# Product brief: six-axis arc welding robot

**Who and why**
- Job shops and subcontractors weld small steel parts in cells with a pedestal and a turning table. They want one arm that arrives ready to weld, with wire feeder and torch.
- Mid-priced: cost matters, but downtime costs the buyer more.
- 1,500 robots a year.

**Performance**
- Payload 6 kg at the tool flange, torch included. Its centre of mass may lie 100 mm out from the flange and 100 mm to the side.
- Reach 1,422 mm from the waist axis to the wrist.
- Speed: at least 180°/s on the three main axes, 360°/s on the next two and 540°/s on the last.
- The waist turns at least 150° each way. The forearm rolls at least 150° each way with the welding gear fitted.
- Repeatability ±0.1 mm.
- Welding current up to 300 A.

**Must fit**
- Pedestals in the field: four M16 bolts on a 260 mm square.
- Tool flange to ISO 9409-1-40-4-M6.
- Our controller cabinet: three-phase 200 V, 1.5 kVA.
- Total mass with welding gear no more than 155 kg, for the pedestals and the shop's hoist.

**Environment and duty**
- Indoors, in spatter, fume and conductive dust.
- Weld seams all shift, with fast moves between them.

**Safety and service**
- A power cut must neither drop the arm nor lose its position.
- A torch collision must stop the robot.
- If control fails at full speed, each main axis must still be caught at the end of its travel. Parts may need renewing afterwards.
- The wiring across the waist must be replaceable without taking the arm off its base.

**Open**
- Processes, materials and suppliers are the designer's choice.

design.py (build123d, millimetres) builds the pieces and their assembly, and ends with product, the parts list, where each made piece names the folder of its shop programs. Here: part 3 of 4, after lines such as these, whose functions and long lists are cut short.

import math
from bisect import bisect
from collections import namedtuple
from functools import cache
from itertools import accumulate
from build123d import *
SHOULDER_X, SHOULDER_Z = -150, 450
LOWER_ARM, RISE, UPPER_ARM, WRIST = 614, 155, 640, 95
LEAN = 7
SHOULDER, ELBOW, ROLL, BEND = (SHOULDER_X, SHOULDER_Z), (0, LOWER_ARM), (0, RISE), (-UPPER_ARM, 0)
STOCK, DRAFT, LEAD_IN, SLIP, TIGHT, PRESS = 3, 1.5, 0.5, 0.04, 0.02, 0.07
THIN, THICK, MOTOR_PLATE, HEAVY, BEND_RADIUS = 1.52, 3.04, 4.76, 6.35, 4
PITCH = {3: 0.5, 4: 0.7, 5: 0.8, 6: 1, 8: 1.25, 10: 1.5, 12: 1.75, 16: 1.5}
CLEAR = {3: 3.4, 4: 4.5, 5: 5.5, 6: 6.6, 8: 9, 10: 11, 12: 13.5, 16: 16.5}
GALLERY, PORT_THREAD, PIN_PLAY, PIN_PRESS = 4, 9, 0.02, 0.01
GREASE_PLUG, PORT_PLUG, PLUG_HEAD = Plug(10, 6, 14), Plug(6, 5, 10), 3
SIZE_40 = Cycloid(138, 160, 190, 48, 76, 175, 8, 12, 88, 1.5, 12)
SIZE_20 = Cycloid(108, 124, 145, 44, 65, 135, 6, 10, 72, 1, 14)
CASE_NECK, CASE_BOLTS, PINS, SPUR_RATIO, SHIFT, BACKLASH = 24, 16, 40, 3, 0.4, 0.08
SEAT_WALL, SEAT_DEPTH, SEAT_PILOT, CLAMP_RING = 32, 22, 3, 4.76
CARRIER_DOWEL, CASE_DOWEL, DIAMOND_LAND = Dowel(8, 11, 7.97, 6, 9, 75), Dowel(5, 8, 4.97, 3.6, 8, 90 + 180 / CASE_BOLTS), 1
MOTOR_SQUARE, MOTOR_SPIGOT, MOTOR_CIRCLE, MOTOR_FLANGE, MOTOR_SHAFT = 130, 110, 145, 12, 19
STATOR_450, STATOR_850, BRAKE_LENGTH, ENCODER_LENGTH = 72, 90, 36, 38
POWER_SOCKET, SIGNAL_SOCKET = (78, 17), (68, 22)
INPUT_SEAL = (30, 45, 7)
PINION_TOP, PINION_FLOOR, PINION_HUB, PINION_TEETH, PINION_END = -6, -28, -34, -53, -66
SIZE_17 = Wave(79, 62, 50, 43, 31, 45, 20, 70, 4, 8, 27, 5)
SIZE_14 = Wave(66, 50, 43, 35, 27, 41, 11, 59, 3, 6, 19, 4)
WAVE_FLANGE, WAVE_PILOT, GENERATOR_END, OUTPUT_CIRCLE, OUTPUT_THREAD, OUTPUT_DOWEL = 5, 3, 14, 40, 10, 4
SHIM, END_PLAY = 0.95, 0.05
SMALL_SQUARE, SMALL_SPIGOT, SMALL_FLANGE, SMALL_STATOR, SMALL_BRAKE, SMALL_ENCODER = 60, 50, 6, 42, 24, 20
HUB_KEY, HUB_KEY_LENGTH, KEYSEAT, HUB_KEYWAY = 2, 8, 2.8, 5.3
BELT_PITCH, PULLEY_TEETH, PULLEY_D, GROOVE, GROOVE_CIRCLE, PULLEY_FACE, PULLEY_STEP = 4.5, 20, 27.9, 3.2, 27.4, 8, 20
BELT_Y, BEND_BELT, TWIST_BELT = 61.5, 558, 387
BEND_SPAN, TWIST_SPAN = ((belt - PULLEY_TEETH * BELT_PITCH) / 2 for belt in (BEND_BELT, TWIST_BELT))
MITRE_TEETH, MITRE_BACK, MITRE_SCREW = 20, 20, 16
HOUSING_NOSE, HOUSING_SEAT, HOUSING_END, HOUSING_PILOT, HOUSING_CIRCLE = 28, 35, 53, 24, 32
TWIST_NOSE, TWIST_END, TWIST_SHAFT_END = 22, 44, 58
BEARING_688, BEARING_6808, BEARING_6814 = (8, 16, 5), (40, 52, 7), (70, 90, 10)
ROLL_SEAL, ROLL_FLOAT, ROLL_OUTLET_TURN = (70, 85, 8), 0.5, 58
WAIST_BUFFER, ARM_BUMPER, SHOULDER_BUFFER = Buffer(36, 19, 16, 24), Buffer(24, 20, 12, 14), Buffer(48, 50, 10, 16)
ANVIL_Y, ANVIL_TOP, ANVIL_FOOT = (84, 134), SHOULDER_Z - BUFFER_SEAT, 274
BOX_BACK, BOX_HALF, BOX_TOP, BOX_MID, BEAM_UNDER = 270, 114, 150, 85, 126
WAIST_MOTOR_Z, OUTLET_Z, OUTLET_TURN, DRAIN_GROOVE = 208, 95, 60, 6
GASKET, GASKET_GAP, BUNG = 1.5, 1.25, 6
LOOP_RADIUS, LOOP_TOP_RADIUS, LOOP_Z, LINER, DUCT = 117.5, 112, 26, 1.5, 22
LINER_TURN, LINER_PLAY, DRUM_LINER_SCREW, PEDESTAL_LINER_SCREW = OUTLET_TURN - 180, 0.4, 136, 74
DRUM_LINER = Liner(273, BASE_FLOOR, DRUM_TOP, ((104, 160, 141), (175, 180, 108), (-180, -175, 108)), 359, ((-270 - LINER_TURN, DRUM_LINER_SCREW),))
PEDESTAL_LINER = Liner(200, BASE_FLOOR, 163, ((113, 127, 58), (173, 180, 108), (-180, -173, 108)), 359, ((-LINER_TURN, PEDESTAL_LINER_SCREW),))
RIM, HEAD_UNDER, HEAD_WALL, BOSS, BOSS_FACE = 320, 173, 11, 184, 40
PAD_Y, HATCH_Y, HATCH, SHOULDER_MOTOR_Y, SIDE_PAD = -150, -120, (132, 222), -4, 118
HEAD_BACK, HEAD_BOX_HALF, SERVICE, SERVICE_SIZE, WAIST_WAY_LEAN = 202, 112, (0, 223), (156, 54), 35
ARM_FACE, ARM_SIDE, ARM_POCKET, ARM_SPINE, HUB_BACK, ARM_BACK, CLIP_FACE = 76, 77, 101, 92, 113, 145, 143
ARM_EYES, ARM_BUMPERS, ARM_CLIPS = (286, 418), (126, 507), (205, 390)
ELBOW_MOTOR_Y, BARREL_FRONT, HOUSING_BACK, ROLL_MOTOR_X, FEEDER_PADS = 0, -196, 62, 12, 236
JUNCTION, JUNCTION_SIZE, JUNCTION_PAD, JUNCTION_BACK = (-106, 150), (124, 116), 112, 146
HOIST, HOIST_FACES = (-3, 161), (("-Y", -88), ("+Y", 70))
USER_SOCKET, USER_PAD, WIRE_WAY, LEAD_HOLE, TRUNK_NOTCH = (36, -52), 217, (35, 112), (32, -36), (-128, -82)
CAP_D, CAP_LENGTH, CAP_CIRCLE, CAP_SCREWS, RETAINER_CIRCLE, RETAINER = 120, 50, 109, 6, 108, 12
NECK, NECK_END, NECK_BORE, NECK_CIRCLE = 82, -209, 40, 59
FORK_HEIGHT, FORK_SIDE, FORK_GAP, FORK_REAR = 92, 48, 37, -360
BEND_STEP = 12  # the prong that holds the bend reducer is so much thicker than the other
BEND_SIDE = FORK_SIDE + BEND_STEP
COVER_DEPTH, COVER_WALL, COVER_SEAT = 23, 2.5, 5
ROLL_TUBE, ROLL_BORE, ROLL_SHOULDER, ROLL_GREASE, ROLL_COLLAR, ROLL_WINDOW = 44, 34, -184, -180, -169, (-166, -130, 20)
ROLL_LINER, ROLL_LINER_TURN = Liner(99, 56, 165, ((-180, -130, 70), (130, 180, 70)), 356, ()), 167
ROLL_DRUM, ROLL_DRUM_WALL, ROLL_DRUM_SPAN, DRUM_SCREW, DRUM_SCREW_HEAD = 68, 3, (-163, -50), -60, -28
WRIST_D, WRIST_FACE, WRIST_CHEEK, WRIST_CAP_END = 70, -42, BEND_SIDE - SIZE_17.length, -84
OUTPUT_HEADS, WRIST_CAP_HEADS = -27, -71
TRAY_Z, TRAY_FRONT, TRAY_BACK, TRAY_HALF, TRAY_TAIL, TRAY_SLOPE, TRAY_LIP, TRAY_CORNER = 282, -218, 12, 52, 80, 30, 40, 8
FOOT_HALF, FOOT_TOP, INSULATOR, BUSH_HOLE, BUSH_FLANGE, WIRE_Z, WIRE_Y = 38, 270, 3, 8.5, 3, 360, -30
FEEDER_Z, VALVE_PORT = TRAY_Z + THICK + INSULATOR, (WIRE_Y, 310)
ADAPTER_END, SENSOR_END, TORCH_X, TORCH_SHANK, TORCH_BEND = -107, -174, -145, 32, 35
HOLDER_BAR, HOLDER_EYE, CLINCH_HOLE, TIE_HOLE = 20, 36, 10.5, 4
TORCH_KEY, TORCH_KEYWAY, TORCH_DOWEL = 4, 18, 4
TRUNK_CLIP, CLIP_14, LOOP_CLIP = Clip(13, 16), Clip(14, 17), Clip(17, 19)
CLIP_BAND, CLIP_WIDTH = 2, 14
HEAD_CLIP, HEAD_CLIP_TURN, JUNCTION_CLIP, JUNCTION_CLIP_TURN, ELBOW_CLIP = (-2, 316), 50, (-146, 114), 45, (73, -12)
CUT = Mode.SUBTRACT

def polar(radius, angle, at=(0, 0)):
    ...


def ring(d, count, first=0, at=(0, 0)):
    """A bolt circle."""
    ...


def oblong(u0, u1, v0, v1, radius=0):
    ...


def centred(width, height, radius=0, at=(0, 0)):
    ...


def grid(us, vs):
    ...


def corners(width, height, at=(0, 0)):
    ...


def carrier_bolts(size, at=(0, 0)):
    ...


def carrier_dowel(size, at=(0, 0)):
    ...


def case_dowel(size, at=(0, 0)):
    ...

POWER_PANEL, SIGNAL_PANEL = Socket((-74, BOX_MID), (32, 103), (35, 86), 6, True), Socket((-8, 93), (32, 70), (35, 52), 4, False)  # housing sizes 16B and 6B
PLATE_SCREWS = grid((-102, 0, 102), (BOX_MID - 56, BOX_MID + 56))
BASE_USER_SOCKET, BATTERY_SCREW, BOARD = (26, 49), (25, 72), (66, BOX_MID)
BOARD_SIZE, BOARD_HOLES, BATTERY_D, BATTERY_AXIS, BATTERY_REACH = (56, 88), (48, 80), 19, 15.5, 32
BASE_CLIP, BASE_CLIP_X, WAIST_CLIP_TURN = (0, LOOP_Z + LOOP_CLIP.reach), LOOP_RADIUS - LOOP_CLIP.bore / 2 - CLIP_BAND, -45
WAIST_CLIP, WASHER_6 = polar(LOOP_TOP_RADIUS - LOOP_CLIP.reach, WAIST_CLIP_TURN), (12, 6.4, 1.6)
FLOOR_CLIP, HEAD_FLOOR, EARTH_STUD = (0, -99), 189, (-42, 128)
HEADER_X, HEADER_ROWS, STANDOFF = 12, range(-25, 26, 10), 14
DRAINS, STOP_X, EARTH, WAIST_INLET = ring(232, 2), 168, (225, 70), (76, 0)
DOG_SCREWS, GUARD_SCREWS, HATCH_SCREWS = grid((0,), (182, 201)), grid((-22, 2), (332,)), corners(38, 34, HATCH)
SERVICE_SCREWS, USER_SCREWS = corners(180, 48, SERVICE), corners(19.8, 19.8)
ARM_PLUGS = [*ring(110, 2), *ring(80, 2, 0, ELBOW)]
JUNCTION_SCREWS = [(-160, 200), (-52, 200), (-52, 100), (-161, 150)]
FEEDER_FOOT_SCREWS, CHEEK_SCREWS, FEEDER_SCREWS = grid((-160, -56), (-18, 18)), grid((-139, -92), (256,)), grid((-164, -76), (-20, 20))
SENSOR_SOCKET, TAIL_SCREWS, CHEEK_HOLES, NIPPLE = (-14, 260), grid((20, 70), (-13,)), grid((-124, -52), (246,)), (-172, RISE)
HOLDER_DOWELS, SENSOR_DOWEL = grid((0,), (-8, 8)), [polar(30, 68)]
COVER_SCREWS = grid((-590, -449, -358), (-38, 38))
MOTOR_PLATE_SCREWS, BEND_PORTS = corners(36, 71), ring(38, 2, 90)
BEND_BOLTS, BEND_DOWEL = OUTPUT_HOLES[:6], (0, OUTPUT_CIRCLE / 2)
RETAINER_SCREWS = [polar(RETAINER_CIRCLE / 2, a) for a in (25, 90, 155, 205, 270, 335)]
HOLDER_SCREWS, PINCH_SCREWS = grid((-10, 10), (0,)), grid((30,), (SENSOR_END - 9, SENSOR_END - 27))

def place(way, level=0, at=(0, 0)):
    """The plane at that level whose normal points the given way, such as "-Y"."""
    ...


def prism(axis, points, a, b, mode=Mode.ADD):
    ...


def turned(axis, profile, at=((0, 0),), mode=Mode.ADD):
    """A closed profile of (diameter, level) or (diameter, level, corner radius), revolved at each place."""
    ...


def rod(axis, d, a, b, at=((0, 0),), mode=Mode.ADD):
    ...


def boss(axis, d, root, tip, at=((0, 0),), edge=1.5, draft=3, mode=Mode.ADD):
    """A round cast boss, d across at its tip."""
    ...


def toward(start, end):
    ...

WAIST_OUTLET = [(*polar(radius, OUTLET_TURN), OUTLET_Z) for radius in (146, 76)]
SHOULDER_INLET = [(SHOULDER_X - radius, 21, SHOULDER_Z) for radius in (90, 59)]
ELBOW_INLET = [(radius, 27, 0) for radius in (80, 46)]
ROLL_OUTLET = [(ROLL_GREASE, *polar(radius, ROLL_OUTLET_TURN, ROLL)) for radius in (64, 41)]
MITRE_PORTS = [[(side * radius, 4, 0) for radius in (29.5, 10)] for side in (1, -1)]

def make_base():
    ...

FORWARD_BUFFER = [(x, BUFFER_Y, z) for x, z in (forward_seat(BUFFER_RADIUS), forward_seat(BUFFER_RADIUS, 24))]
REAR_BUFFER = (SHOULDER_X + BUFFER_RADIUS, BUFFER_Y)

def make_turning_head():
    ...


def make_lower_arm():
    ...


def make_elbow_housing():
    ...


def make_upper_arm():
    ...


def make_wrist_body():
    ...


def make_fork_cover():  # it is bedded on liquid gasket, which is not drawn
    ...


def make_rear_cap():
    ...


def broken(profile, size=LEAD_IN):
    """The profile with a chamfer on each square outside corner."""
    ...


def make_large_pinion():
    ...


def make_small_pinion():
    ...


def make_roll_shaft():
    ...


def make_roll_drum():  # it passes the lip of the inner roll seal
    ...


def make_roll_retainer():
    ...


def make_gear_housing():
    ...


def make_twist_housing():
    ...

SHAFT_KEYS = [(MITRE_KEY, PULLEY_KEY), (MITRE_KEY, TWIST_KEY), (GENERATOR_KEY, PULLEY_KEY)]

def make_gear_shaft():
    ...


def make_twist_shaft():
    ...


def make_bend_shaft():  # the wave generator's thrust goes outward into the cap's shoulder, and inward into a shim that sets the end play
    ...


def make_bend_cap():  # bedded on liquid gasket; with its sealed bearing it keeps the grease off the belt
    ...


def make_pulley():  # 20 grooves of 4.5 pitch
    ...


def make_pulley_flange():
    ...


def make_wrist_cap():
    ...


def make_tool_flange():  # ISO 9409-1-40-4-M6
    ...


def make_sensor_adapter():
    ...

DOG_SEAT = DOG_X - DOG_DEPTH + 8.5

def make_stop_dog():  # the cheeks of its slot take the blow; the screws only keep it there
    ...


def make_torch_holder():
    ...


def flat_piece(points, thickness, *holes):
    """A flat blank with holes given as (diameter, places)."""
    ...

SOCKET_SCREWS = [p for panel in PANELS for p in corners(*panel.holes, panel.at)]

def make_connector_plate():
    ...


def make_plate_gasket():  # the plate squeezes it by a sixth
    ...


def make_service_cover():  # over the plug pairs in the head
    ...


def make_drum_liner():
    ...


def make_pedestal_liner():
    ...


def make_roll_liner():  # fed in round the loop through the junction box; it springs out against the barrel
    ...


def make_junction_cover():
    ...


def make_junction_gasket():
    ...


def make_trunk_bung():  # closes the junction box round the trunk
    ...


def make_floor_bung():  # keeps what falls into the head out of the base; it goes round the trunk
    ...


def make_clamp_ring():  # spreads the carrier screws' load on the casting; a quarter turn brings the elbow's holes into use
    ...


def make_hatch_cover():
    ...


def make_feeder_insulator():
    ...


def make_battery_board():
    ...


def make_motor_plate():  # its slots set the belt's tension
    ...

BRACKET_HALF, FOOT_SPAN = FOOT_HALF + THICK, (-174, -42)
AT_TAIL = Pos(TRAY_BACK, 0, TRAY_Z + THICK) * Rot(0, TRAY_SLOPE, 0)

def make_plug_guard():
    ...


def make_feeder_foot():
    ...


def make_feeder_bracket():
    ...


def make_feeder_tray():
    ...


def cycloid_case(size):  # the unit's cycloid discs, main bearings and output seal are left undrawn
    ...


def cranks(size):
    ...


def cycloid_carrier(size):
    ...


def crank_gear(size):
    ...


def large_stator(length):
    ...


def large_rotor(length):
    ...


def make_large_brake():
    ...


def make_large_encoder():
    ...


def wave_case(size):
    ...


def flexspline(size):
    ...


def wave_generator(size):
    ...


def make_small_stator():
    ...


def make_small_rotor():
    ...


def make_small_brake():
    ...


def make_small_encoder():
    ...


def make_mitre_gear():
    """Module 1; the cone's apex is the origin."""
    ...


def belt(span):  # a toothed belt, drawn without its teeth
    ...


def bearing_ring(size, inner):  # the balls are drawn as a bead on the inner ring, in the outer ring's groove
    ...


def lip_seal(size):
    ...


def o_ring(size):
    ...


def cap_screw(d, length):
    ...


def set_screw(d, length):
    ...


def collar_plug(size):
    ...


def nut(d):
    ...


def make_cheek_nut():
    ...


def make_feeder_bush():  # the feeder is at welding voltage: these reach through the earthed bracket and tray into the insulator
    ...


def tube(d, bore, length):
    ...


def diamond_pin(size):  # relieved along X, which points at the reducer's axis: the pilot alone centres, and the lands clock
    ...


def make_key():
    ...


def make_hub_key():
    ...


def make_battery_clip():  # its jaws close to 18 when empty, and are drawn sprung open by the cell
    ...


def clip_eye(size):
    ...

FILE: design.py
def p_clip(size):  # an open band with a rubber cushion that its screw draws shut, drawn as one closed piece
    eye = clip_eye(size)[::2]
    with BuildPart() as clip:
        prism("Z", [(-7, -7, 6), (size.reach, -7), (size.reach, 7), (-7, 7, 6)], 0, CLIP_BAND)
        rod("Y", size.bore + 2 * CLIP_BAND, -CLIP_WIDTH / 2, CLIP_WIDTH / 2, [eye])
        rod("Y", size.bore, -CLIP_WIDTH, CLIP_WIDTH, [eye], CUT)
        rod("Z", CLEAR[6], 0, CLIP_BAND, mode=CUT)
    return clip.part


def make_loop_clip():  # its welded nut lets it be screwed from above the head's floor
    with BuildPart() as clip:
        add(p_clip(LOOP_CLIP))
        with Locations((0, 0, CLIP_BAND)):
            add(nut(6))
    return clip.part


def buffer(size):
    with BuildPart() as bumper:
        turned("Z", [(0, -size.length), (size.stud, -size.length), (size.stud, 0), (size.d, 0), (size.d, size.height, 2), (0, size.height)])
    return bumper.part


def make_grease_nipple():
    with BuildPart() as nipple:
        turned("Z", [(0, -6), (6, -6), (6, 4), (4.5, 6), (6.5, 8), (4, 11), (0, 11)])
        prism("Z", ring(10.4, 6), 0, 3.5)
    return nipple.part


def panel_socket(panel):
    length = panel.window[1]
    with BuildPart() as socket:
        add(flat_piece(centred(43, panel.holes[1] + 10, 4), 4, (CLEAR[4], corners(*panel.holes))))
        prism("Z", oblong(-34, 4, -length / 2 - 5, length / 2 + 5, 3), 15, 21)  # locking lever, open
        prism("Z", oblong(-29, 0, -length / 2 - 3, length / 2 + 3), 15, 21, CUT)
        prism("Z", centred(41, length + 8, 4), 4, 29)
        rod("Y", 7, -length / 2 - 7.5, length / 2 + 7.5, [(0, 18)])
        prism("Z", centred(34, length - 2, 2), 0, 29, CUT)
        prism("Z", centred(30, length + 4, 2), 8, 11, CUT)
    return socket.part


HEAVY_PINS, EARTH_PIN = grid((-10, 0, 10), (-30, 30)), (0, 38)


def insert_pins(panel):
    return grid([5 * k - 12.5 for k in range(6)], [8 * k - 4 * (panel.rows - 1) for k in range(panel.rows)])


def panel_insert(panel, male):
    length = panel.window[1]
    with BuildPart() as insert:
        prism("Z", centred(34, length - 2, 2), -8, 14 if male else 22)
        prism("Z", centred(30, length + 4, 2), 8, 11)
        rod("Z", 1.6 if male else 2.5, 14, 22, insert_pins(panel), Mode.ADD if male else CUT)
        if panel.heavy:
            rod("Z", 4, 14, 22, HEAVY_PINS)
            prism("Z", centred(12, 2, 0, EARTH_PIN), 14, 27)  # the earth contact leads
    return insert.part


def make_user_socket():
    with BuildPart() as socket:
        add(flat_piece(centred(26, 26, 3), 3, (CLEAR[3], USER_SCREWS)))
        turned("Z", [(0, -12), (15, -12), (15, 3), (17, 3), (17, 12), (0, 12)])
    return socket.part


def make_round_socket():
    with BuildPart() as socket:
        turned("Z", [(0, -12), (16, -12), (16, 0), (22, 0), (22, 3), (17, 3), (17, 12), (0, 12)])
    return socket.part


def plug_tail(thread):
    return thread + 14, 0, 18


def angled_plug(thread):
    reach, _, z = plug_tail(thread)
    with BuildPart() as plug:
        turned("Z", [(thread, -6), (thread + 5, -6), (thread + 5, 6, 1), (thread - 1, 6), (thread - 1, z + thread / 2, 5), (0, z + thread / 2), (0, 0), (thread, 0)])
        turned("X", [(0, 0), (thread - 4, 0), (thread - 4, reach - 11), (thread - 1, reach - 11), (thread - 1, reach, 3), (0, reach)], [(0, z)])
    return plug.part


def make_sensor_plug():
    with BuildPart() as plug:
        turned("Z", [(17, -6), (26, -6), (26, 10, 1), (22, 10), (20, 22, 3), (0, 22), (0, 0), (17, 0)])
    return plug.part


def make_feeder_body():
    rolls = grid((-172, -120), (WIRE_Z - 20, WIRE_Z + 20))
    with BuildPart() as feeder:
        prism("Z", oblong(-206, -66, -46, 40, 5), FEEDER_Z, FEEDER_Z + 12)
        prism("Y", [(-216, FEEDER_Z + 4, 4), (-66, FEEDER_Z + 4), (-66, 392, 10), (-90, 412, 10), (-196, 412, 10), (-216, 392, 10)], -46, -10)
        prism("Y", [(-198, 330, 12), (-166, 304, 12), (-126, 304, 12), (-94, 330, 12), (-94, 404, 12), (-198, 404, 12)], -46, -24, CUT)
        turned("Y", [(0, -24), (38, -24), (38, -37), (16, -37), (16, -48, 3), (0, -48)], rolls)
        rod("Y", 20, -24, -40, [(-146, 318)])
        boss("Y", 8, -46, -50, [*grid((-172, -120), (298,)), *grid((-207, -85), (WIRE_Z,))], edge=1, draft=0)  # screw heads round the roll case
        turned("Z", [(0, 400), (8, 400), (8, 418), (20, 418), (20, 446, 3), (0, 446)], [(-84, WIRE_Y)])  # pressure knob
        turned("X", [(0, -66), (18, -66), (18, -52), (12, -50), (9, -30), (0, -30)], [(WIRE_Y, WIRE_Z)])  # inlet for the conduit from the wire drum
        rod("X", 16, -66, -56, [(WIRE_Y, 306)])  # terminal of the welding current and gas lead
        rod("Z", 6, FEEDER_Z, FEEDER_Z + 12, FEEDER_SCREWS, CUT)
        add([make_feeder_motor(), make_feeder_valve()], mode=CUT)
    return feeder.part


def make_feeder_motor():
    with BuildPart() as motor:
        turned("Y", [(0, -20), (50, -20), (50, -16), (40, -16), (40, -10), (96, -10), (96, 18, 4), (72, 18), (72, 62, 6), (0, 62)], [(-146, 352)])
    return motor.part


def make_feeder_outlet():  # Euro torch socket
    with BuildPart() as outlet:
        turned("X", [(0, -216), (40, -216), (40, -238, 2), (30, -238), (30, -258), (0, -258)], [(WIRE_Y, WIRE_Z)])
    return outlet.part


def make_feeder_valve():  # gas valve under the torch socket
    with BuildPart() as valve:
        prism("Y", oblong(-248, -216, 296, 334, 8), WIRE_Y - 12, WIRE_Y + 12)
        rod("Y", 14, WIRE_Y - 18, WIRE_Y, [(-234, VALVE_PORT[1])])
        rod("X", 10, -216, -208, [VALVE_PORT])
    return valve.part


def make_torch_plug():
    with BuildPart() as plug:
        turned("X", [(30, -248), (46, -248, 2), (46, -282), (50, -286), (48, -350), (40, -362), (26, -510, 3), (0, -510), (0, -258), (30, -258)], [(WIRE_Y, WIRE_Z)])
        prism("Y", [(-345, WIRE_Z), (-335, WIRE_Z - 30, 4), (-296, WIRE_Z - 30, 4), (-290, WIRE_Z)], WIRE_Y - 9, WIRE_Y + 9)
    return plug.part


def make_shock_sensor():
    with BuildPart() as sensor:
        turned("Z", [(0, ADAPTER_END), (WRIST_D + 2, ADAPTER_END, 1), (WRIST_D + 2, -150, 3), (0, -150)])
        rod("Z", CLEAR[4], ADAPTER_END, -150, ring(60, 4), CUT)
        rod("Z", 8, ADAPTER_END - 32, -150, ring(60, 4), CUT)
        rod("Y", 16, -20, -44, [(17, -118)])
        turned("Z", broken([(0, ADAPTER_END), (20 - SLIP, ADAPTER_END, 0), (20 - SLIP, ADAPTER_END + 3), (0, ADAPTER_END + 3)]))
        rod("Z", TORCH_DOWEL, ADAPTER_END, ADAPTER_END - 6, SENSOR_DOWEL, CUT)
    return sensor.part


def make_sensor_stem():
    with BuildPart() as stem:
        turned("Z", [(0, -150), (30, -150), (44, -158, 2), (34, -163), (42, -168, 2), (36, SENSOR_END), (0, SENSOR_END)])
        rod("Z", 6, SENSOR_END, SENSOR_END + 13, HOLDER_SCREWS, CUT)
        rod("Z", TORCH_DOWEL + PIN_PLAY, SENSOR_END, SENSOR_END + 6.5, HOLDER_DOWELS, CUT)
    return stem.part


def make_torch_body():
    with BuildPart() as body:
        turned("Z", [(0, -213), (TORCH_SHANK - SLIP, -213, 1), (TORCH_SHANK - SLIP, SENSOR_END), (38, SENSOR_END), (38, -116), (34, -114), (34, -108),
                     (39, -106), (36, -70), (23, 43, 2), (0, 43)])
        prism("X", centred(TORCH_KEY - PIN_PLAY, 20, 1.9, (0, SENSOR_END - 13)), 14, TORCH_KEYWAY - 0.3)  # index key
    return body.part


NECK_KNEE, NECK_RUN = -304, 108
AT_NOZZLE = Pos(0, 0, NECK_KNEE) * Rot(0, 180 - TORCH_BEND, 0) * Pos(0, 0, NECK_RUN)


def make_torch_neck():
    with BuildPart() as neck:
        with BuildLine(Plane.XZ):
            FilletPolyline((0, -234), (0, NECK_KNEE), polar(NECK_RUN, TORCH_BEND - 90, (0, NECK_KNEE)), radius=70)
        with BuildSketch(Plane.XY.offset(-234)):
            Circle(8)
        sweep()
    return neck.part


def make_neck_nut():
    with BuildPart() as part:
        turned("Z", [(0, -213), (22, -213), (22, -226), (17, -234), (0, -234)])
    return part.part


def make_gas_nozzle():
    with BuildPart() as nozzle:
        turned("Z", [(6, 0), (17, 0), (17, 36), (12, 76), (10, 76), (14, 36), (14, 10), (6, 10)])
    return nozzle.part


def make_contact_tip():
    with BuildPart() as tip:
        turned("Z", [(0, 0), (6, 0), (6, 74), (4, 80), (1.2, 80), (1.2, 90), (0, 90)])
    return tip.part


# ---------------------------------------------------------------- where things stand

def on(link, way, level, at=(0, 0), turn=0):
    """A frame on a link: Z points the given way, X at that angle on the face."""
    plane = place(way, level, at)
    return link * Plane(plane.origin, x_dir=place(way, 0, polar(1, turn)).origin, z_dir=plane.z_dir).location


def each(link, way, level, points):
    return [on(link, way, level, p) for p in points]


def copies(piece, *frames):
    return [frame * piece for frame in frames]


def mouth_of(link, port):
    """The spot face at the mouth of a slanted hole; Z points out of it."""
    return link * toward(*port) * Rot(180, 0, 0)


BASE = Location()
AT_ARM = Pos(SHOULDER_X, 0, SHOULDER_Z) * Rot(0, LEAN, 0)
AT_ELBOW = Pos((AT_ARM * Pos(0, 0, LOWER_ARM)).position)
AT_ROLL = AT_ELBOW * Pos(0, 0, RISE)
AT_WRIST = AT_ROLL * Pos(-UPPER_ARM, 0, 0)
AT_TORCH = AT_WRIST * Pos(TORCH_X, 0, 0)

DRIVES = [on(BASE, "+Z", WAIST_MOTOR_Z), on(BASE, "-Y", SHOULDER_MOTOR_Y, SHOULDER), on(AT_ELBOW, "-Y", ELBOW_MOTOR_Y)]
STATORS = [drive * Rot(0, 0, turn) for drive, turn in zip(DRIVES, (-90, 0, -90))]
BRAKES = [stator * Pos(0, 0, length) for stator, length in zip(STATORS, (STATOR_450, STATOR_850, STATOR_450))]
ENCODERS = [brake * Pos(0, 0, BRAKE_LENGTH) for brake in BRAKES]
POWER_PLUGS = [on(brake, "+X", POWER_SOCKET[0], (0, POWER_SOCKET[1]), turn) for brake, turn in zip(BRAKES, (-20, -130, -60))]
SIGNAL_PLUGS = [on(encoder, "+X", SIGNAL_SOCKET[0], (0, SIGNAL_SOCKET[1]), turn) for encoder, turn in zip(ENCODERS, (-10, -140, -45))]
CARRIERS = [drive * Pos(0, 0, -SEAT_WALL) for drive in DRIVES]
CASES = [CARRIERS[0], on(AT_ARM, "-Y", SHOULDER_MOTOR_Y + SEAT_WALL), on(AT_ARM, "-Y", ELBOW_MOTOR_Y + SEAT_WALL, ELBOW)]
CYCLOIDS = (SIZE_40, SIZE_40, SIZE_20)

WAVES = [on(AT_ROLL, "+X", ROLL_MOTOR_X), on(AT_WRIST, "+Y", BEND_SIDE), on(AT_WRIST, "+Z", WRIST_FACE)]
SMALL_STATORS = [on(AT_ROLL, "+X", ROLL_MOTOR_X, turn=-90), on(AT_WRIST, "-Y", BEND_SIDE, (BEND_SPAN, 0)), on(AT_WRIST, "+Y", -FORK_SIDE, (TWIST_SPAN, 0), 180)]
SMALL_ROTORS = [WAVES[0], SMALL_STATORS[1], SMALL_STATORS[2] * Rot(0, 0, 180)]
HOUSINGS = [on(AT_WRIST, "-Y", 0), on(AT_WRIST, "-Z", 0)]
GEAR_SHAFTS = [HOUSINGS[0], on(AT_WRIST, "-Z", 0, turn=180 / MITRE_TEETH)]

GENERATORS = [WAVES[0], WAVES[1], WAVES[2] * Rot(0, 0, 180 / MITRE_TEETH)]
PULLEYS = [on(AT_WRIST, way, y, (x, 0)) for spans in ((BEND_SPAN, TWIST_SPAN), (0, 0)) for way, y, x in zip(("+Y", "-Y"), (BELT_Y + BEND_STEP, -BELT_Y), spans)]
MOTOR_PLATES = [on(AT_WRIST, "+Y", BEND_SIDE, (BEND_SPAN, 0)), on(AT_WRIST, "-Y", -FORK_SIDE, (TWIST_SPAN, 0))]
SMALL_BEARINGS = [*(housing * Pos(0, 0, z) for housing, nose, end in zip(HOUSINGS, (HOUSING_NOSE, TWIST_NOSE), (HOUSING_END, TWIST_END)) for z in (nose, end - BEARING_688[2])),
                  *(WAVES[1] * Pos(0, 0, z) for z in (-SIZE_17.floor - BEARING_688[2], -2))]
WRIST_BEARING = HOUSINGS[0] * Pos(0, 0, FORK_SIDE - BEARING_6808[2])
ROLL_BEARING, BEND_SHAFT = on(AT_ROLL, "-X", ROLL_SHOULDER), on(AT_WRIST, "+Y", BEND_STEP)
HUB_KEYS = [shaft * Pos(0, 0, z) for shaft, keys in zip((*GEAR_SHAFTS, BEND_SHAFT), SHAFT_KEYS) for z in keys]
KEY_TOP = KEYSEAT + HUB_KEY
FORK_COVERS = [on(AT_ROLL, "+Y", BEND_SIDE), on(AT_ROLL, "-Y", -FORK_SIDE)]

OUTLET_PLUG = mouth_of(BASE, WAIST_OUTLET)
PORT_PLUGS = [mouth_of(BASE, SHOULDER_INLET), mouth_of(AT_ELBOW, ELBOW_INLET), mouth_of(AT_ELBOW, ROLL_OUTLET),
              *(mouth_of(AT_WRIST, port) for port in MITRE_PORTS), *each(WAVES[1], "+Z", 4, BEND_PORTS)]

PLATE_IN = BOX_BACK + GASKET_GAP
PLATE_OUT = PLATE_IN + HEAVY
ROUND_SOCKETS = [on(BASE, "+X", PLATE_OUT, BASE_USER_SOCKET), on(AT_ELBOW, "-X", TRAY_FRONT, SENSOR_SOCKET), on(AT_ELBOW, "+Z", USER_PAD, USER_SOCKET)]
USER_PLUG = ROUND_SOCKETS[2] * Pos(0, 0, 12) * Rot(0, 0, 140)
LOOP_CLIPS = [on(BASE, "+X", BASE_CLIP_X, BASE_CLIP, -90), on(BASE, "-Z", HEAD_UNDER, WAIST_CLIP, WAIST_CLIP_TURN)]
TRUNK_CLIPS = [on(BASE, "+Y", CLIP_FACE, HEAD_CLIP, HEAD_CLIP_TURN), *(on(AT_ARM, "+Y", CLIP_FACE, (TRUNK_CLIP.reach, s), 180) for s in ARM_CLIPS),
               on(AT_ELBOW, "+Y", JUNCTION_PAD, JUNCTION_CLIP, JUNCTION_CLIP_TURN)]
MOTOR_CLIP = on(AT_ELBOW, "-Y", ELBOW_MOTOR_Y, ELBOW_CLIP)
SHOULDER_BUFFERS = [on(BASE, "+Z", ANVIL_TOP, REAR_BUFFER), mouth_of(BASE, FORWARD_BUFFER)]
TAIL_CLIPS = [on(AT_ELBOW * AT_TAIL, "+Z", 0, p, -90) for p in TAIL_SCREWS]
BRANCH_CLIP = on(BASE, "+Z", HEAD_FLOOR, FLOOR_CLIP, -90)
BATTERY_CLIP = on(BASE, "-X", PLATE_IN, BATTERY_SCREW) * Pos(0, -BATTERY_REACH)
BATTERY = on(BATTERY_CLIP, "+Y", -25, (0, BATTERY_AXIS))

# Socket screws: size, length, and where the heads bear.
# Those in the drives, and all set screws, go in with threadlocker, which is not listed as a join
SCREWS = {
    "Case screw": (8, 40, [f for case in CASES[:2] for f in each(case, "+Z", -CASE_NECK, ring(SIZE_40.circle, CASE_BOLTS))]),
    "Elbow case screw": (6, 30, each(CASES[2], "+Z", -CASE_NECK, ring(SIZE_20.circle, CASE_BOLTS))),
    "Carrier screw": (12, 35, [f for drive in DRIVES[:2] for f in each(drive, "+Z", CLAMP_RING - SEAT_DEPTH, carrier_bolts(SIZE_40))]),
    "Elbow carrier screw": (10, 30, each(DRIVES[2], "+Z", CLAMP_RING - SEAT_DEPTH, carrier_bolts(SIZE_20))),
    "Motor screw": (8, 25, [f for drive in DRIVES for f in each(drive, "+Z", MOTOR_FLANGE, ring(MOTOR_CIRCLE, 4, 45))]),
    "Pinion screw": (5, 50, [on(drive, "-Z", PINION_END - 1) for drive in DRIVES]),
    "Plate screw": (5, 16, each(BASE, "+X", PLATE_OUT, PLATE_SCREWS)),
    "Socket screw": (4, 10, each(BASE, "+X", PLATE_OUT + 4, SOCKET_SCREWS)),
    "Board screw": (3, 6, each(BASE, "-X", PLATE_OUT - STANDOFF - 1.6, corners(*BOARD_HOLES, BOARD))),
    "Earth screw": (6, 10, [on(BASE, "+Z", BOX_TOP + 2.7, EARTH)]),
    "Earth stud": (4, 6, [on(BASE, "-X", PLATE_IN - 0.5, EARTH_STUD)]),
    "Dog screw": (8, 30, each(BASE, "-X", DOG_SEAT, DOG_SCREWS)),
    "Guard screw": (6, 12, each(BASE, "-Y", PAD_Y - THICK, GUARD_SCREWS)),
    "Clip screw": (6, 12, [clip * Pos(0, 0, CLIP_BAND) for clip in (LOOP_CLIPS[0], MOTOR_CLIP, *TRUNK_CLIPS, *TAIL_CLIPS, BRANCH_CLIP)]),
    "Liner screw": (5, 10, [on(BASE, "-Y", DRUM_LINER.d / 2 - LINER - 0.05, (0, DRUM_LINER_SCREW)), on(BASE, "+X", PEDESTAL_LINER.d / 2, (0, PEDESTAL_LINER_SCREW))]),
    "Loop screw": (6, 25, [on(BASE, "+Z", HEAD_FLOOR + WASHER_6[2], WAIST_CLIP)]),
    "User socket screw": (3, 10, each(ROUND_SOCKETS[2], "+Z", 3, USER_SCREWS)),
    "Battery screw": (4, 6, [BATTERY_CLIP * Pos(0, BATTERY_REACH, 1)]),
    "Lid screw": (4, 10, [*each(BASE, "-Y", HATCH_Y - THIN, HATCH_SCREWS), *each(BASE, "+X", HEAD_BACK + THIN, SERVICE_SCREWS),
                         *each(AT_ELBOW, "+Y", JUNCTION_BACK + GASKET_GAP + THIN, JUNCTION_SCREWS)]),
    "Retainer screw": (5, 16, each(AT_ROLL, "-X", BARREL_FRONT - RETAINER + 5, RETAINER_SCREWS)),
    "Neck screw": (5, 55, each(AT_ROLL, "+X", ROLL_COLLAR, ring(NECK_CIRCLE, 8, 22.5))),
    "Drum screw": (4, 10, [on(AT_ROLL, "-Z", DRUM_SCREW_HEAD, (DRUM_SCREW, 0))]),
    "Roll output screw": (5, 25, each(WAVES[0], "+Z", -SIZE_17.floor, ring(SIZE_17.out_circle, 6))),
    "Roll reducer screw": (4, 12, each(WAVES[0], "+Z", 0, ring(SIZE_17.circle, 4))),
    "Roll motor screw": (4, 20, each(WAVES[0], "+Z", SMALL_FLANGE, ring(SIZE_17.circle, 4, 45))),
    "Bend output screw": (5, 50, each(AT_WRIST, "-Y", OUTPUT_HEADS, BEND_BOLTS)),
    "Bend cap screw": (4, 20, each(WAVES[1], "+Z", 4, ring(SIZE_17.circle, SIZE_17.bolts))),
    "Twist output screw": (4, 20, each(WAVES[2], "+Z", -SIZE_14.floor, ring(SIZE_14.out_circle, 6))),
    "Wrist cap screw": (3, 35, each(AT_WRIST, "-Z", WRIST_CAP_HEADS, ring(SIZE_14.circle, SIZE_14.bolts))),
    "Housing screw": (3, 20, each(HOUSINGS[0], "+Z", HOUSING_END - 3.5, ring(HOUSING_CIRCLE, 4, 45))),
    "Twist housing screw": (3, 12, each(HOUSINGS[1], "+Z", TWIST_END - 3.5, ring(HOUSING_CIRCLE, 4, 45))),
    "Small motor screw": (4, 10, [f for stator in SMALL_STATORS[1:] for f in each(stator, "+Z", SMALL_FLANGE, ring(SIZE_17.circle, 4, 45))]),
    "Tension screw": (4, 12, [f for plate in MOTOR_PLATES for f in each(plate, "+Z", MOTOR_PLATE, MOTOR_PLATE_SCREWS)]),
    "Cover screw": (4, 12, [*(f for cover in FORK_COVERS for f in each(cover, "+Z", COVER_SEAT, COVER_SCREWS)),
                            *each(AT_ROLL, "+X", HOUSING_BACK + COVER_SEAT, ring(CAP_CIRCLE, CAP_SCREWS))]),
    "Foot screw": (8, 16, each(AT_ELBOW, "+Z", FEEDER_PADS + THICK, FEEDER_FOOT_SCREWS)),
    "Cheek screw": (8, 12, [*each(AT_ELBOW, "-Y", -BRACKET_HALF, CHEEK_SCREWS), *each(AT_ELBOW, "+Y", BRACKET_HALF, CHEEK_SCREWS)]),
    "Feeder screw": (6, 25, each(AT_ELBOW, "-Z", TRAY_Z - THICK - BUSH_FLANGE - 1.6, FEEDER_SCREWS)),
    "Tool screw": (6, 12, each(AT_WRIST, "-Z", ADAPTER_END + 6.5, ring(40, 4, 45))),
    "Sensor screw": (4, 40, each(AT_WRIST, "-Z", ADAPTER_END - 32, ring(60, 4))),
    "Holder screw": (6, 30, each(AT_WRIST, "-Z", SENSOR_END - HOLDER_BAR, HOLDER_SCREWS)),
    "Pinch screw": (5, 20, each(AT_WRIST, "-X", TORCH_X - 12, PINCH_SCREWS)),
}


def screws(name):
    d, length, frames = SCREWS[name]
    return copies(cap_screw(d, length), *frames)


def crank_frames(size, *carriers):
    return [on(carrier, "+Z", 0, p, 180 / (size.teeth * SPUR_RATIO)) for carrier in carriers for p in cranks(size)]


if __name__ == "__main__":
    assembly = Compound(children=[
        BASE * make_base(),  # Base-1
        BASE * make_turning_head(),  # Turning head-1
        AT_ARM * make_lower_arm(),  # Lower arm-1
        AT_ELBOW * make_elbow_housing(),  # Elbow housing-1
        AT_ROLL * make_upper_arm(),  # Upper arm-1
        AT_WRIST * make_wrist_body(),  # Wrist body-1
        *copies(make_fork_cover(), *FORK_COVERS),  # Fork cover
        on(AT_ROLL, "+X", HOUSING_BACK) * make_rear_cap(),  # Rear cap-1
        on(BASE, "+X", HEAD_BACK) * make_service_cover(),  # Service cover-1
        on(BASE, "+Z", 0, turn=LINER_TURN) * make_drum_liner(),  # Drum liner-1
        on(BASE, "+Z", 0, turn=LINER_TURN) * make_pedestal_liner(),  # Pedestal liner-1
        on(AT_ELBOW, "-Y", JUNCTION_BACK + GASKET_GAP + THIN) * make_junction_cover(),  # Junction cover-1
        on(BASE, "-Y", HATCH_Y) * make_hatch_cover(),  # Hatch cover-1
        on(BASE, "-Y", PAD_Y) * make_plug_guard(),  # Plug guard-1
        on(AT_ELBOW, "-Y", JUNCTION_BACK + GASKET) * make_junction_gasket(),  # Junction gasket-1
        on(AT_ELBOW, "+Z", 92.5) * make_trunk_bung(),  # Trunk bung-1
        on(BASE, "+Z", HEAD_FLOOR - BUNG) * make_floor_bung(),  # Floor bung-1
        on(AT_ELBOW, "+Z", 81, LEAD_HOLE) * tube(20, 13, 8),  # Lead grommet-1
        BASE * make_stop_dog(),  # Stop dog-1
        on(BASE, "+Z", BOX_TOP + 2, (STOP_X, 0)) * buffer(WAIST_BUFFER),  # Waist buffer-1
        *copies(buffer(SHOULDER_BUFFER), *SHOULDER_BUFFERS),  # Shoulder buffer
        *copies(buffer(ARM_BUMPER), *each(AT_ARM, "-Y", ARM_SIDE, grid((0,), ARM_BUMPERS))),  # Bumper
        *copies(set_screw(12, 10), *(on(AT_ELBOW, way, y, HOIST) for way, y in HOIST_FACES)),  # Hoist plug
        *copies(collar_plug(GREASE_PLUG), OUTLET_PLUG, *each(AT_ARM, "+Y", HUB_BACK - 1, ARM_PLUGS)),  # Grease plug
        *copies(collar_plug(PORT_PLUG), *PORT_PLUGS),  # Port plug
        *copies(make_grease_nipple(), on(AT_ELBOW, "-Y", -70, NIPPLE), on(BASE, "+Z", WAIST_MOTOR_Z, WAIST_INLET)),  # Grease nipple
        *copies(make_clamp_ring(), *(on(drive, "+Z", -SEAT_DEPTH, turn=turn) for drive, turn in zip(DRIVES, (0, 0, 90)))),  # Clamp ring
        *copies(diamond_pin(CARRIER_DOWEL), *(on(f, "+Z", 0, *carrier_dowel(size), CARRIER_DOWEL.turn) for f, size in zip(CARRIERS, CYCLOIDS))),  # Carrier dowel
        *copies(diamond_pin(CASE_DOWEL), *(on(f, "+Z", -size.seat, *case_dowel(size), CASE_DOWEL.turn) for f, size in zip(CASES, CYCLOIDS))),  # Case dowel
        *copies(cycloid_case(SIZE_40), *CASES[:2]),  # Reducer case
        *copies(cycloid_carrier(SIZE_40), *CARRIERS[:2]),  # Reducer carrier
        *copies(crank_gear(SIZE_40), *crank_frames(SIZE_40, *CARRIERS[:2])),  # Crank gear
        *copies(o_ring(SIZE_40), *(case * Pos(0, 0, -SIZE_40.seat - 8) for case in CASES[:2])),  # Case seal
        CASES[2] * cycloid_case(SIZE_20),  # Elbow reducer case-1
        CARRIERS[2] * cycloid_carrier(SIZE_20),  # Elbow reducer carrier-1
        *copies(crank_gear(SIZE_20), *crank_frames(SIZE_20, CARRIERS[2])),  # Elbow crank gear
        CASES[2] * Pos(0, 0, -SIZE_20.seat - 8) * o_ring(SIZE_20),  # Elbow case seal-1
        *copies(lip_seal(INPUT_SEAL), *CARRIERS),  # Input seal
        *copies(make_large_pinion(), *DRIVES[:2]),  # Large pinion
        DRIVES[2] * make_small_pinion(),  # Small pinion-1
        *copies(make_key(), *DRIVES),  # Key
        *copies(tube(9, 5.2, 1), *(on(drive, "-Z", PINION_END) for drive in DRIVES)),  # Pinion washer
        *copies(large_stator(STATOR_450), *STATORS[::2]),  # Stator 450
        *copies(large_rotor(STATOR_450), *DRIVES[::2]),  # Rotor 450
        *copies(make_large_brake(), *BRAKES[::2]),  # Brake 450
        *copies(make_large_encoder(), *ENCODERS[::2]),  # Encoder 450
        STATORS[1] * large_stator(STATOR_850),  # Stator 850-1
        DRIVES[1] * large_rotor(STATOR_850),  # Rotor 850-1
        BRAKES[1] * make_large_brake(),  # Brake 850-1
        ENCODERS[1] * make_large_encoder(),  # Encoder 850-1
        *copies(angled_plug(23), *POWER_PLUGS),  # Power plug
        *copies(angled_plug(17), *SIGNAL_PLUGS, USER_PLUG),  # Signal plug
        AT_ROLL * make_roll_shaft(),  # Roll shaft-1
        AT_ROLL * make_roll_drum(),  # Roll drum-1
        on(AT_ROLL, "-X", 0, turn=ROLL_LINER_TURN) * make_roll_liner(),  # Roll liner-1
        on(AT_ROLL, "-X", BARREL_FRONT) * make_roll_retainer(),  # Roll retainer-1
        *copies(lip_seal(ROLL_SEAL), on(AT_ROLL, "-X", BARREL_FRONT - RETAINER + ROLL_SEAL[2]), on(AT_ROLL, "+X", ROLL_COLLAR - ROLL_SEAL[2])),  # Roll seal
        ROLL_BEARING * bearing_ring(BEARING_6814, True),  # Front bearing inner-1
        ROLL_BEARING * bearing_ring(BEARING_6814, False),  # Front bearing outer-1
        WRIST_BEARING * bearing_ring(BEARING_6808, True),  # Wrist bearing inner-1
        WRIST_BEARING * bearing_ring(BEARING_6808, False),  # Wrist bearing outer-1
        *copies(bearing_ring(BEARING_688, True), *SMALL_BEARINGS),  # Shaft bearing inner
        *copies(bearing_ring(BEARING_688, False), *SMALL_BEARINGS),  # Shaft bearing outer
        *copies(wave_case(SIZE_17), *WAVES[:2]),  # Circular spline
        *copies(flexspline(SIZE_17), *WAVES[:2]),  # Flexspline
        *copies(wave_generator(SIZE_17), *GENERATORS[:2]),  # Wave generator
        WAVES[2] * wave_case(SIZE_14),  # Twist circular spline-1
        WAVES[2] * flexspline(SIZE_14),  # Twist flexspline-1
        GENERATORS[2] * wave_generator(SIZE_14),  # Twist wave generator-1
        *copies(make_small_stator(), *SMALL_STATORS),  # Stator 100
        *copies(make_small_rotor(), *SMALL_ROTORS),  # Rotor 100
        *copies(make_small_brake(), *(f * Pos(0, 0, SMALL_STATOR) for f in SMALL_STATORS)),  # Brake 100
        *copies(make_small_encoder(), *(f * Pos(0, 0, SMALL_STATOR + SMALL_BRAKE) for f in SMALL_STATORS)),  # Encoder 100
        *copies(make_motor_plate(), *MOTOR_PLATES),  # Motor plate
        *copies(make_pulley(), *PULLEYS),  # Pulley
        *copies(make_pulley_flange(), *(on(f, way, z * PULLEY_FACE / 2) for f in PULLEYS[:2] for way, z in (("+Z", 1), ("-Z", -1)))),  # Pulley flange
        *copies(make_hub_key(), *HUB_KEYS),  # Hub key
        *copies(set_screw(3, 6), *(on(f, "+X", KEY_TOP + 6) for f in PULLEYS)),  # Pulley set screw
        *copies(set_screw(3, 4), *(on(f, "+X", KEY_TOP + 4, (0, -6)) for f in GENERATORS)),  # Hub set screw
        *copies(set_screw(3, 4), *(on(f, "+X", KEY_TOP + 4, (0, MITRE_SCREW)) for f in GEAR_SHAFTS)),  # Hub set screw
        PULLEYS[2] * belt(BEND_SPAN),  # Bend belt-1
        PULLEYS[3] * belt(TWIST_SPAN),  # Twist belt-1
        BEND_SHAFT * make_bend_shaft(),  # Bend shaft-1
        WAVES[1] * make_bend_cap(),  # Bend cap-1
        SMALL_BEARINGS[4] * Pos(0, 0, -END_PLAY - SHIM) * tube(15.8, 12, SHIM),  # Bearing shim-1
        on(AT_WRIST, "+Y", WRIST_CHEEK - 6, BEND_DOWEL) * tube(OUTPUT_DOWEL, 0, 12),  # Output dowel-1
        HOUSINGS[0] * make_gear_housing(),  # Gear housing-1
        HOUSINGS[1] * make_twist_housing(),  # Twist housing-1
        GEAR_SHAFTS[0] * make_gear_shaft(),  # Gear shaft-1
        GEAR_SHAFTS[1] * make_twist_shaft(),  # Twist shaft-1
        *copies(make_mitre_gear(), *GEAR_SHAFTS),  # Mitre gear
        AT_WRIST * make_wrist_cap(),  # Wrist cap-1
        AT_WRIST * make_tool_flange(),  # Tool flange-1
        on(AT_WRIST, "+Z", -WRIST - 6, (20, 0)) * tube(6, 0, 16),  # Tool pin-1
        on(BASE, "+X", BOX_BACK) * make_plate_gasket(),  # Plate gasket-1
        on(BASE, "+X", PLATE_IN) * make_connector_plate(),  # Connector plate-1
        on(BASE, "+X", PLATE_OUT, POWER_PANEL.at) * panel_socket(POWER_PANEL),  # Main socket-1
        on(BASE, "+X", PLATE_OUT, POWER_PANEL.at) * panel_insert(POWER_PANEL, True),  # Socket insert-1
        on(BASE, "+X", PLATE_OUT, SIGNAL_PANEL.at) * panel_socket(SIGNAL_PANEL),  # Encoder socket-1
        on(BASE, "+X", PLATE_OUT, SIGNAL_PANEL.at) * panel_insert(SIGNAL_PANEL, False),  # Encoder insert-1
        ROUND_SOCKETS[0] * make_round_socket(),  # Welder socket-1
        ROUND_SOCKETS[1] * make_round_socket(),  # Round socket-1
        ROUND_SOCKETS[2] * make_user_socket(),  # User socket-1
        *copies(nut(16), *(on(f, "-Z", -wall) for f, wall in zip(ROUND_SOCKETS, (HEAVY, THICK)))),  # Socket nut
        *copies(tube(4.2, 3, STANDOFF), *each(BASE, "-X", PLATE_OUT, corners(*BOARD_HOLES, BOARD))),  # Standoff
        on(BASE, "-X", PLATE_OUT - STANDOFF, BOARD) * make_battery_board(),  # Battery board-1
        on(BASE, "-X", PLATE_IN, EARTH_STUD) * tube(8, 4.3, 0.5),  # Earth washer-1
        on(BASE, "+Z", BOX_TOP + 2, EARTH) * tube(11, 6.4, 0.7),  # Base earth washer-1
        BATTERY * tube(BATTERY_D, 0, 50),  # Battery-1
        BATTERY_CLIP * make_battery_clip(),  # Battery clip-1
        LOOP_CLIPS[0] * p_clip(LOOP_CLIP),  # Harness clip-1
        LOOP_CLIPS[1] * make_loop_clip(),  # Loop clip-1
        *copies(p_clip(TRUNK_CLIP), *TRUNK_CLIPS),  # Trunk clip
        MOTOR_CLIP * p_clip(CLIP_14),  # Lead clip-1
        *copies(p_clip(CLIP_14), *TAIL_CLIPS),  # Tail clip
        BRANCH_CLIP * p_clip(CLIP_14),  # Branch clip-1
        *copies(nut(6), *(on(clip, "-Z", -THICK) for clip in TAIL_CLIPS)),  # Tail nut
        AT_ELBOW * make_feeder_foot(),  # Feeder foot-1
        AT_ELBOW * make_feeder_bracket(),  # Feeder bracket-1
        AT_ELBOW * make_feeder_tray(),  # Feeder tray-1
        on(AT_ELBOW, "+Z", TRAY_Z + THICK) * make_feeder_insulator(),  # Feeder insulator-1
        *copies(make_feeder_bush(), *each(AT_ELBOW, "-Z", TRAY_Z - THICK, FEEDER_SCREWS)),  # Feeder bush
        *copies(tube(*WASHER_6), *each(AT_ELBOW, "-Z", TRAY_Z - THICK - BUSH_FLANGE, FEEDER_SCREWS)),  # Feeder washer
        on(BASE, "+Z", HEAD_FLOOR, WAIST_CLIP) * tube(*WASHER_6),  # Loop washer-1
        *copies(make_cheek_nut(), *(on(f, "-Z", -2 * THICK) for f in SCREWS["Cheek screw"][2])),  # Cheek nut
        AT_ELBOW * make_feeder_body(),  # Feeder body-1
        AT_ELBOW * make_feeder_motor(),  # Feeder motor-1
        AT_ELBOW * make_feeder_outlet(),  # Feeder outlet-1
        AT_ELBOW * make_feeder_valve(),  # Feeder valve-1
        AT_ELBOW * make_torch_plug(),  # Torch plug-1
        ROUND_SOCKETS[1] * Pos(0, 0, 12) * make_sensor_plug(),  # Sensor plug-1
        AT_WRIST * make_sensor_adapter(),  # Sensor adapter-1
        AT_WRIST * make_shock_sensor(),  # Shock sensor-1
        AT_WRIST * make_sensor_stem(),  # Sensor stem-1
        AT_WRIST * make_torch_holder(),  # Torch holder-1
        *copies(tube(TORCH_DOWEL, 0, 12), *each(AT_WRIST, "+Z", SENSOR_END - 6, HOLDER_DOWELS), *each(AT_WRIST, "+Z", ADAPTER_END - 6, SENSOR_DOWEL)),  # Sensor dowel
        AT_TORCH * make_torch_body(),  # Torch body-1
        AT_TORCH * make_neck_nut(),  # Neck nut-1
        AT_TORCH * make_torch_neck(),  # Torch neck-1
        AT_TORCH * AT_NOZZLE * make_gas_nozzle(),  # Gas nozzle-1
        AT_TORCH * AT_NOZZLE * make_contact_tip(),  # Contact tip-1
        *screws("Case screw"),  # Case screw
        *screws("Elbow case screw"),  # Elbow case screw
        *screws("Carrier screw"),  # Carrier screw
        *screws("Elbow carrier screw"),  # Elbow carrier screw
        *screws("Motor screw"),  # Motor screw
        *screws("Pinion screw"),  # Pinion screw
        *screws("Plate screw"),  # Plate screw
        *screws("Socket screw"),  # Socket screw
        *screws("Board screw"),  # Board screw
        *screws("Earth screw"),  # Earth screw
        *screws("Earth stud"),  # Earth stud
        *screws("Dog screw"),  # Dog screw
        *screws("Guard screw"),  # Guard screw
        *screws("Clip screw"),  # Clip screw
        *screws("Liner screw"),  # Liner screw
        *screws("Loop screw"),  # Loop screw
        *screws("User socket screw"),  # User socket screw
        *screws("Battery screw"),  # Battery screw
        *screws("Lid screw"),  # Lid screw
        *screws("Retainer screw"),  # Retainer screw
        *screws("Neck screw"),  # Neck screw
        *screws("Drum screw"),  # Drum screw
        *screws("Roll output screw"),  # Roll output screw
        *screws("Roll reducer screw"),  # Roll reducer screw
        *screws("Roll motor screw"),  # Roll motor screw
        *screws("Bend output screw"),  # Bend output screw
        *screws("Bend cap screw"),  # Bend cap screw
        *screws("Twist output screw"),  # Twist output screw
        *screws("Wrist cap screw"),  # Wrist cap screw
        *screws("Housing screw"),  # Housing screw
        *screws("Twist housing screw"),  # Twist housing screw
        *screws("Small motor screw"),  # Small motor screw
        *screws("Tension screw"),  # Tension screw
        *screws("Cover screw"),  # Cover screw
        *screws("Foot screw"),  # Foot screw
        *screws("Cheek screw"),  # Cheek screw
        *screws("Feeder screw"),  # Feeder screw
        *screws("Tool screw"),  # Tool screw
        *screws("Sensor screw"),  # Sensor screw
        *screws("Holder screw"),  # Holder screw
        *screws("Pinch screw"),  # Pinch screw
    ])

    # ------------------------------------------------------------ the product
    BLUE, YELLOW, GREY, BLACK = "#1560c8 paint", "#d2b414 paint", "#dcdcdc paint", "#1c1c1e paint"

    def point(frame, *at):
        return [round(v, 3) for v in (frame * Pos(*at or (0, 0, 0))).position]

    def way(frame, *along):
        return [round(v, 5) for v in ((frame * Pos(*along or (0, 0, 1))).position - frame.position).normalized()]

    def of(name, first=1, last=None):
        """Copies of a piece by number; all of them, for screws."""
        return [f"{name}-{k}" for k in range(first, (last or len(SCREWS[name][2])) + 1)]

    def made(name, material, finish, **more):
        return {name: {"folder": name.lower().replace(" ", "_"), "material": material, "finish": finish, **more}}

    def bought(name, finish, grams, *threads, material="steel"):
        return {"bought": name, "finish": finish, "material": material, "grams": grams, **({"threads": list(threads)} if threads else {})}

    def thread(d, axis, a, b, at=(0, 0), male=False, pitch=None):
        return {"male": male, "d": d, "pitch": pitch or PITCH[d], "from": list(place(axis, a, at).origin), "to": list(place(axis, b, at).origin)}

    def cycloid(prefix, name, size, grams):
        names = [f"{prefix} {part}".strip().capitalize() for part in ("reducer case", "reducer carrier", "crank gear")]
        holes = [thread(size.carrier_bolt, "Z", 0, -24, p) for p in carrier_bolts(size)]
        return dict(zip(names, (bought(name, BLUE, grams[0]), bought(name, "steel", grams[1], *holes), bought(name, "steel", grams[2]))))

    def large_motor(watts, torque, grams):
        name = f"AC robot servo motor 200 V {watts} W {torque} N m, wound for 4500 rpm top speed (0.66 N m/A), 130 flange, with 24 V brake and absolute encoder"
        return {f"Stator {watts}": bought(name, BLACK, grams[0]),
                f"Rotor {watts}": bought(name, "steel", grams[1], thread(5, "Z", -27, -13)),
                f"Brake {watts}": bought(name, BLACK, 1500, thread(23, "X", POWER_SOCKET[0], POWER_SOCKET[0] - 9, (0, POWER_SOCKET[1]), True, 1)),
                f"Encoder {watts}": bought(name, "#2c2c30 paint", 300, thread(17, "X", SIGNAL_SOCKET[0], SIGNAL_SOCKET[0] - 9, (0, SIGNAL_SOCKET[1]), True, 1))}

    def bearing(piece, name, grams):
        return {f"{piece} inner": bought(name, "steel", round(0.4 * grams)), f"{piece} outer": bought(name, "steel", round(0.6 * grams))}

    def stop(name, size, grams):
        return bought(name, "#e8e4e8 plastic", grams, thread(size.stud, "Z", 0, -size.length, male=True))

    def sealing_plug(size, grams):
        return bought(f"collar screw plug M{size.thread} x {size.length} with hexagon socket and captive NBR seal", "blackened steel", grams, thread(size.thread, "Z", 0, -size.length, male=True))

    def locating_pin(size, grams):
        return bought(f"diamond locating pin {size.d} x {size.shank + size.height}, hardened, with m6 shank and {size.head} head", "steel", grams)

    def hinge(name, parent, child, frame, span=None):
        return {"name": name, "type": "hinge", "on": parent, "moves": child, "at": point(frame), "axis": way(frame), **({"range": span} if span else {})}

    def put(names, side=None, travel=0, *then):
        """A step of the order; further pairs of way and travel lead on outward."""
        step = {"put": [names] if isinstance(names, str) else names}
        moves = [list(place(s).z_dir * t) for s, t in zip((side, *then[::2]), (travel, *then[1::2]))] if side else []
        return {**step, "path": moves} if then else {**step, "from": list(place(side).z_dir), "travel": travel} if side else step

    def group(name, *steps):
        return {"group": name, "steps": list(steps)}

    def motor(watts, k):
        return [f"{part} {watts}-{k}" for part in ("Stator", "Brake", "Encoder", "Rotor")]

    def rings(piece, k=1):
        return [f"{piece} bearing inner-{k}", f"{piece} bearing outer-{k}"]

    def reducer_group(name, k, side):
        return group(name, put([f"Reducer case-{k}", f"Reducer carrier-{k}", *of("Crank gear", 2 * k - 1, 2 * k)]), put(f"Case seal-{k}", side, 40),
                     {"put": [f"Carrier dowel-{k}"], "from": way(CARRIERS[k - 1]), "travel": 30})

    def motor_group(name, unit, pinion, k, side):
        return group(name, put(unit), put(f"Key-{k}", "+X", 90), put(pinion, side, 60), put(f"Pinion washer-{k}", side, 20), put(f"Pinion screw-{k}", side, 60))

    def on_key_side(name, frame, travel=30):
        return {"put": [name], "from": way(frame, 1, 0, 0), "travel": travel}

    def key(k):
        return on_key_side(f"Hub key-{k}", HUB_KEYS[k - 1])

    def cartridge(name, k, kind, inner, outer, *first):
        """One bearing is pressed onto the bare shaft, then by its outer ring into the housing; the other goes in under a sleeve on both rings, with the shaft on the anvil."""
        return group(name, put(f"{kind} housing-1"), *first, group(f"{name} shaft", put(f"{kind} shaft-1"), put(rings("Shaft", 2 * k - 1), outer, 50)),
                     put(f"@{name} shaft", inner, 70), put(rings("Shaft", 2 * k), outer, 30),
                     key(2 * k - 1), put(f"Mitre gear-{k}", inner, 30), on_key_side(f"Hub set screw-{k + 3}", GEAR_SHAFTS[k - 1]))

    def belt_motor(name, k, outer, inner):
        return group(name, put(motor(100, k + 1)), put(f"Motor plate-{k}", outer, 40), put(of("Small motor screw", 4 * k - 3, 4 * k), inner, 100),
                     group(f"{name} pulley", put(f"Pulley-{k}"), put(f"Pulley flange-{2 * k - 1}", outer, 20), put(f"Pulley flange-{2 * k}", inner, 20)),
                     put(f"@{name} pulley", outer, 30), put(f"Pulley set screw-{k}", "+X", 50))

    SMALL_MOTOR = "AC servo motor 200 V 100 W 0.32 N m, 6000 rpm top speed, 60 flange, with key, shaft seal, 24 V brake and absolute encoder"
    WAVE_17 = "strain wave reducer size 17, 80:1, long cup, 29 N m rated and 56 peak, sealed unit 79 x 45 with cross roller bearing"
    WAVE_14 = "strain wave reducer size 14, 50:1, long cup, 7 N m rated and 23 peak, sealed unit 66 x 41 with cross roller bearing"
    SOCKET = "heavy-duty panel socket size 16B, 250 V, male crimp contacts: 6 of 40 A, 36 of 10 A and a leading earth"
    ENCODER_SOCKET = "heavy-duty panel socket size 6B, 24 female crimp contacts, gold plated"
    FEEDER, SENSOR, TORCH = "four-roll wire feeder 24 V 80 W with gas valve", "torch shock sensor 24 V, normally closed", "air-cooled robot torch 350 A, 35 degree neck"
    PAINTED_OVER = ("Case screw", "Elbow case screw", "Cover screw", "Retainer screw", "Dog screw")
    HUB_THREAD = thread(3, "X", 9, 3.7, (0, -6))

    def end(copy, by, frame, at, out, row=None, **more):
        return {"on": copy, "by": by, "at": point(frame, *at), "out": way(frame, *out), **({"row": way(frame, *row)} if row else {}), **more}

    def plugged(copy, plug, frame, thread):
        return end(copy, {23: "M23 6", 17: "M17 7"}[thread], frame, plug_tail(thread), (1, 0, 0), drawn=plug)

    def contacts(copy, by, frame, level, spots):
        return end(copy, by, frame, (0, 0, level), (0, 0, -1), pins={str(k): point(frame, *p, level) for k, p in enumerate(spots, 1)})

    def insert(copy, panel, spots):
        return contacts(copy, "ferrule", on(BASE, "+X", PLATE_OUT, panel.at), -8, spots)

    def cups(copy, frame):
        return contacts(copy, "solder", frame, -12, ring(8, 6))

    def clipped(copy, frame, size):
        return {"by": copy, "at": point(frame, *clip_eye(size)), "along": way(frame, 0, 1, 0)}

    def fork(frame, at, along, **tie):
        return {**tie, "at": point(frame, *at), "along": way(frame, *along)}

    def run(frame, *via, cover=None):
        return {"via": [point(frame, *v) if isinstance(v, tuple) else v for v in via], **({"cover": cover} if cover else {})}

    def leads(a, b, rows, first=(1, 1)):
        """Wires on successive pins; a row is net, size and colour, amps."""
        return [[net, f"{a}.{first[0] + k}", f"{b}.{first[1] + k}", wire, amps] for k, (net, wire, amps) in enumerate(rows)]

    def motor_rows(k):
        gauge, amps, brake_gauge, brake = MOTOR_WIRES[k - 1]
        return [*((f"{phase}{k}", f"{gauge} {FLEX} {colour}", amps) for phase, colour in zip("UVW", ("red", "white", "black"))),
                ("PE", f"{gauge} {FLEX} green-yellow", 0), (f"BRAKE{k}", f"{brake_gauge} {FLEX} orange", brake), (f"BRAKE{k}_0V", f"{brake_gauge} {FLEX} grey", brake)]

    def encoder_rows(k):
        """Supply, backup, the data pair, and the screen's drain wire on a frame-ground pin at both ends."""
        return [(net, f"AWG24 {FLEX} {colour}", amps) for net, colour, amps in
                (("+5VE", "red", 0.15), ("GND", "black", 0.15), ("BAT", "orange", 0.001), ("GND", "brown", 0.001), (f"D{k}P", "blue", 0.02), (f"D{k}N", "white", 0.02), ("FG", "green", 0))]

    def jacketed(kind, d, a, b, rows, first=(1, 1)):
        return {"kind": kind, "d": d, "from": a, "to": b,
                "cores": [[net, str(first[0] + k), str(first[1] + k), wire.split()[-1], amps] for k, (net, wire, amps) in enumerate(rows)]}

    def flexing(motors, encoders, *others):
        """What crosses a joint: loose fine wires, and a thin screened pair for each encoder. A link is axis, end, first pin, other end, first pin."""
        return {"wires": [*(wire for k, a, i, b, j in motors for wire in leads(a, b, motor_rows(k), (i, j))),
                          *(wire for k, a, i, b, j in encoders for wire in leads(a, b, encoder_rows(k)[:4], (i, j))), *others],
                "cables": [jacketed("3x0.08 screened twisted pair robot cable", 3.5, a, b, encoder_rows(k)[4:], (i + 4, j + 4)) for k, a, i, b, j in encoders]}

    def motor_cables(k, kind, d, power, signal, pin=1):
        """The two round cables that the glands of a large motor's plugs grip and seal."""
        return [jacketed(f"{kind} robot cable 600 V", d, power, f"m{k}", motor_rows(k)),
                jacketed("7x0.14 screened twisted pair robot cable", 5.2, signal, f"e{k}", encoder_rows(k), (pin, 1))]

    def shock_lead(a, b):
        return {"kind": "2x0.25 robot cable", "d": 5, "from": a, "to": b, "cores": [["SHOCK1", "1", "1", "white", 0.02], ["SHOCK2", "2", "2", "grey", 0.02]]}

    def large_motor_ends(k, unit):
        return {f"m{k}": plugged(f"Brake {unit}", f"Power plug-{k}", POWER_PLUGS[k - 1], 23), f"e{k}": plugged(f"Encoder {unit}", f"Signal plug-{k}", SIGNAL_PLUGS[k - 1], 17)}
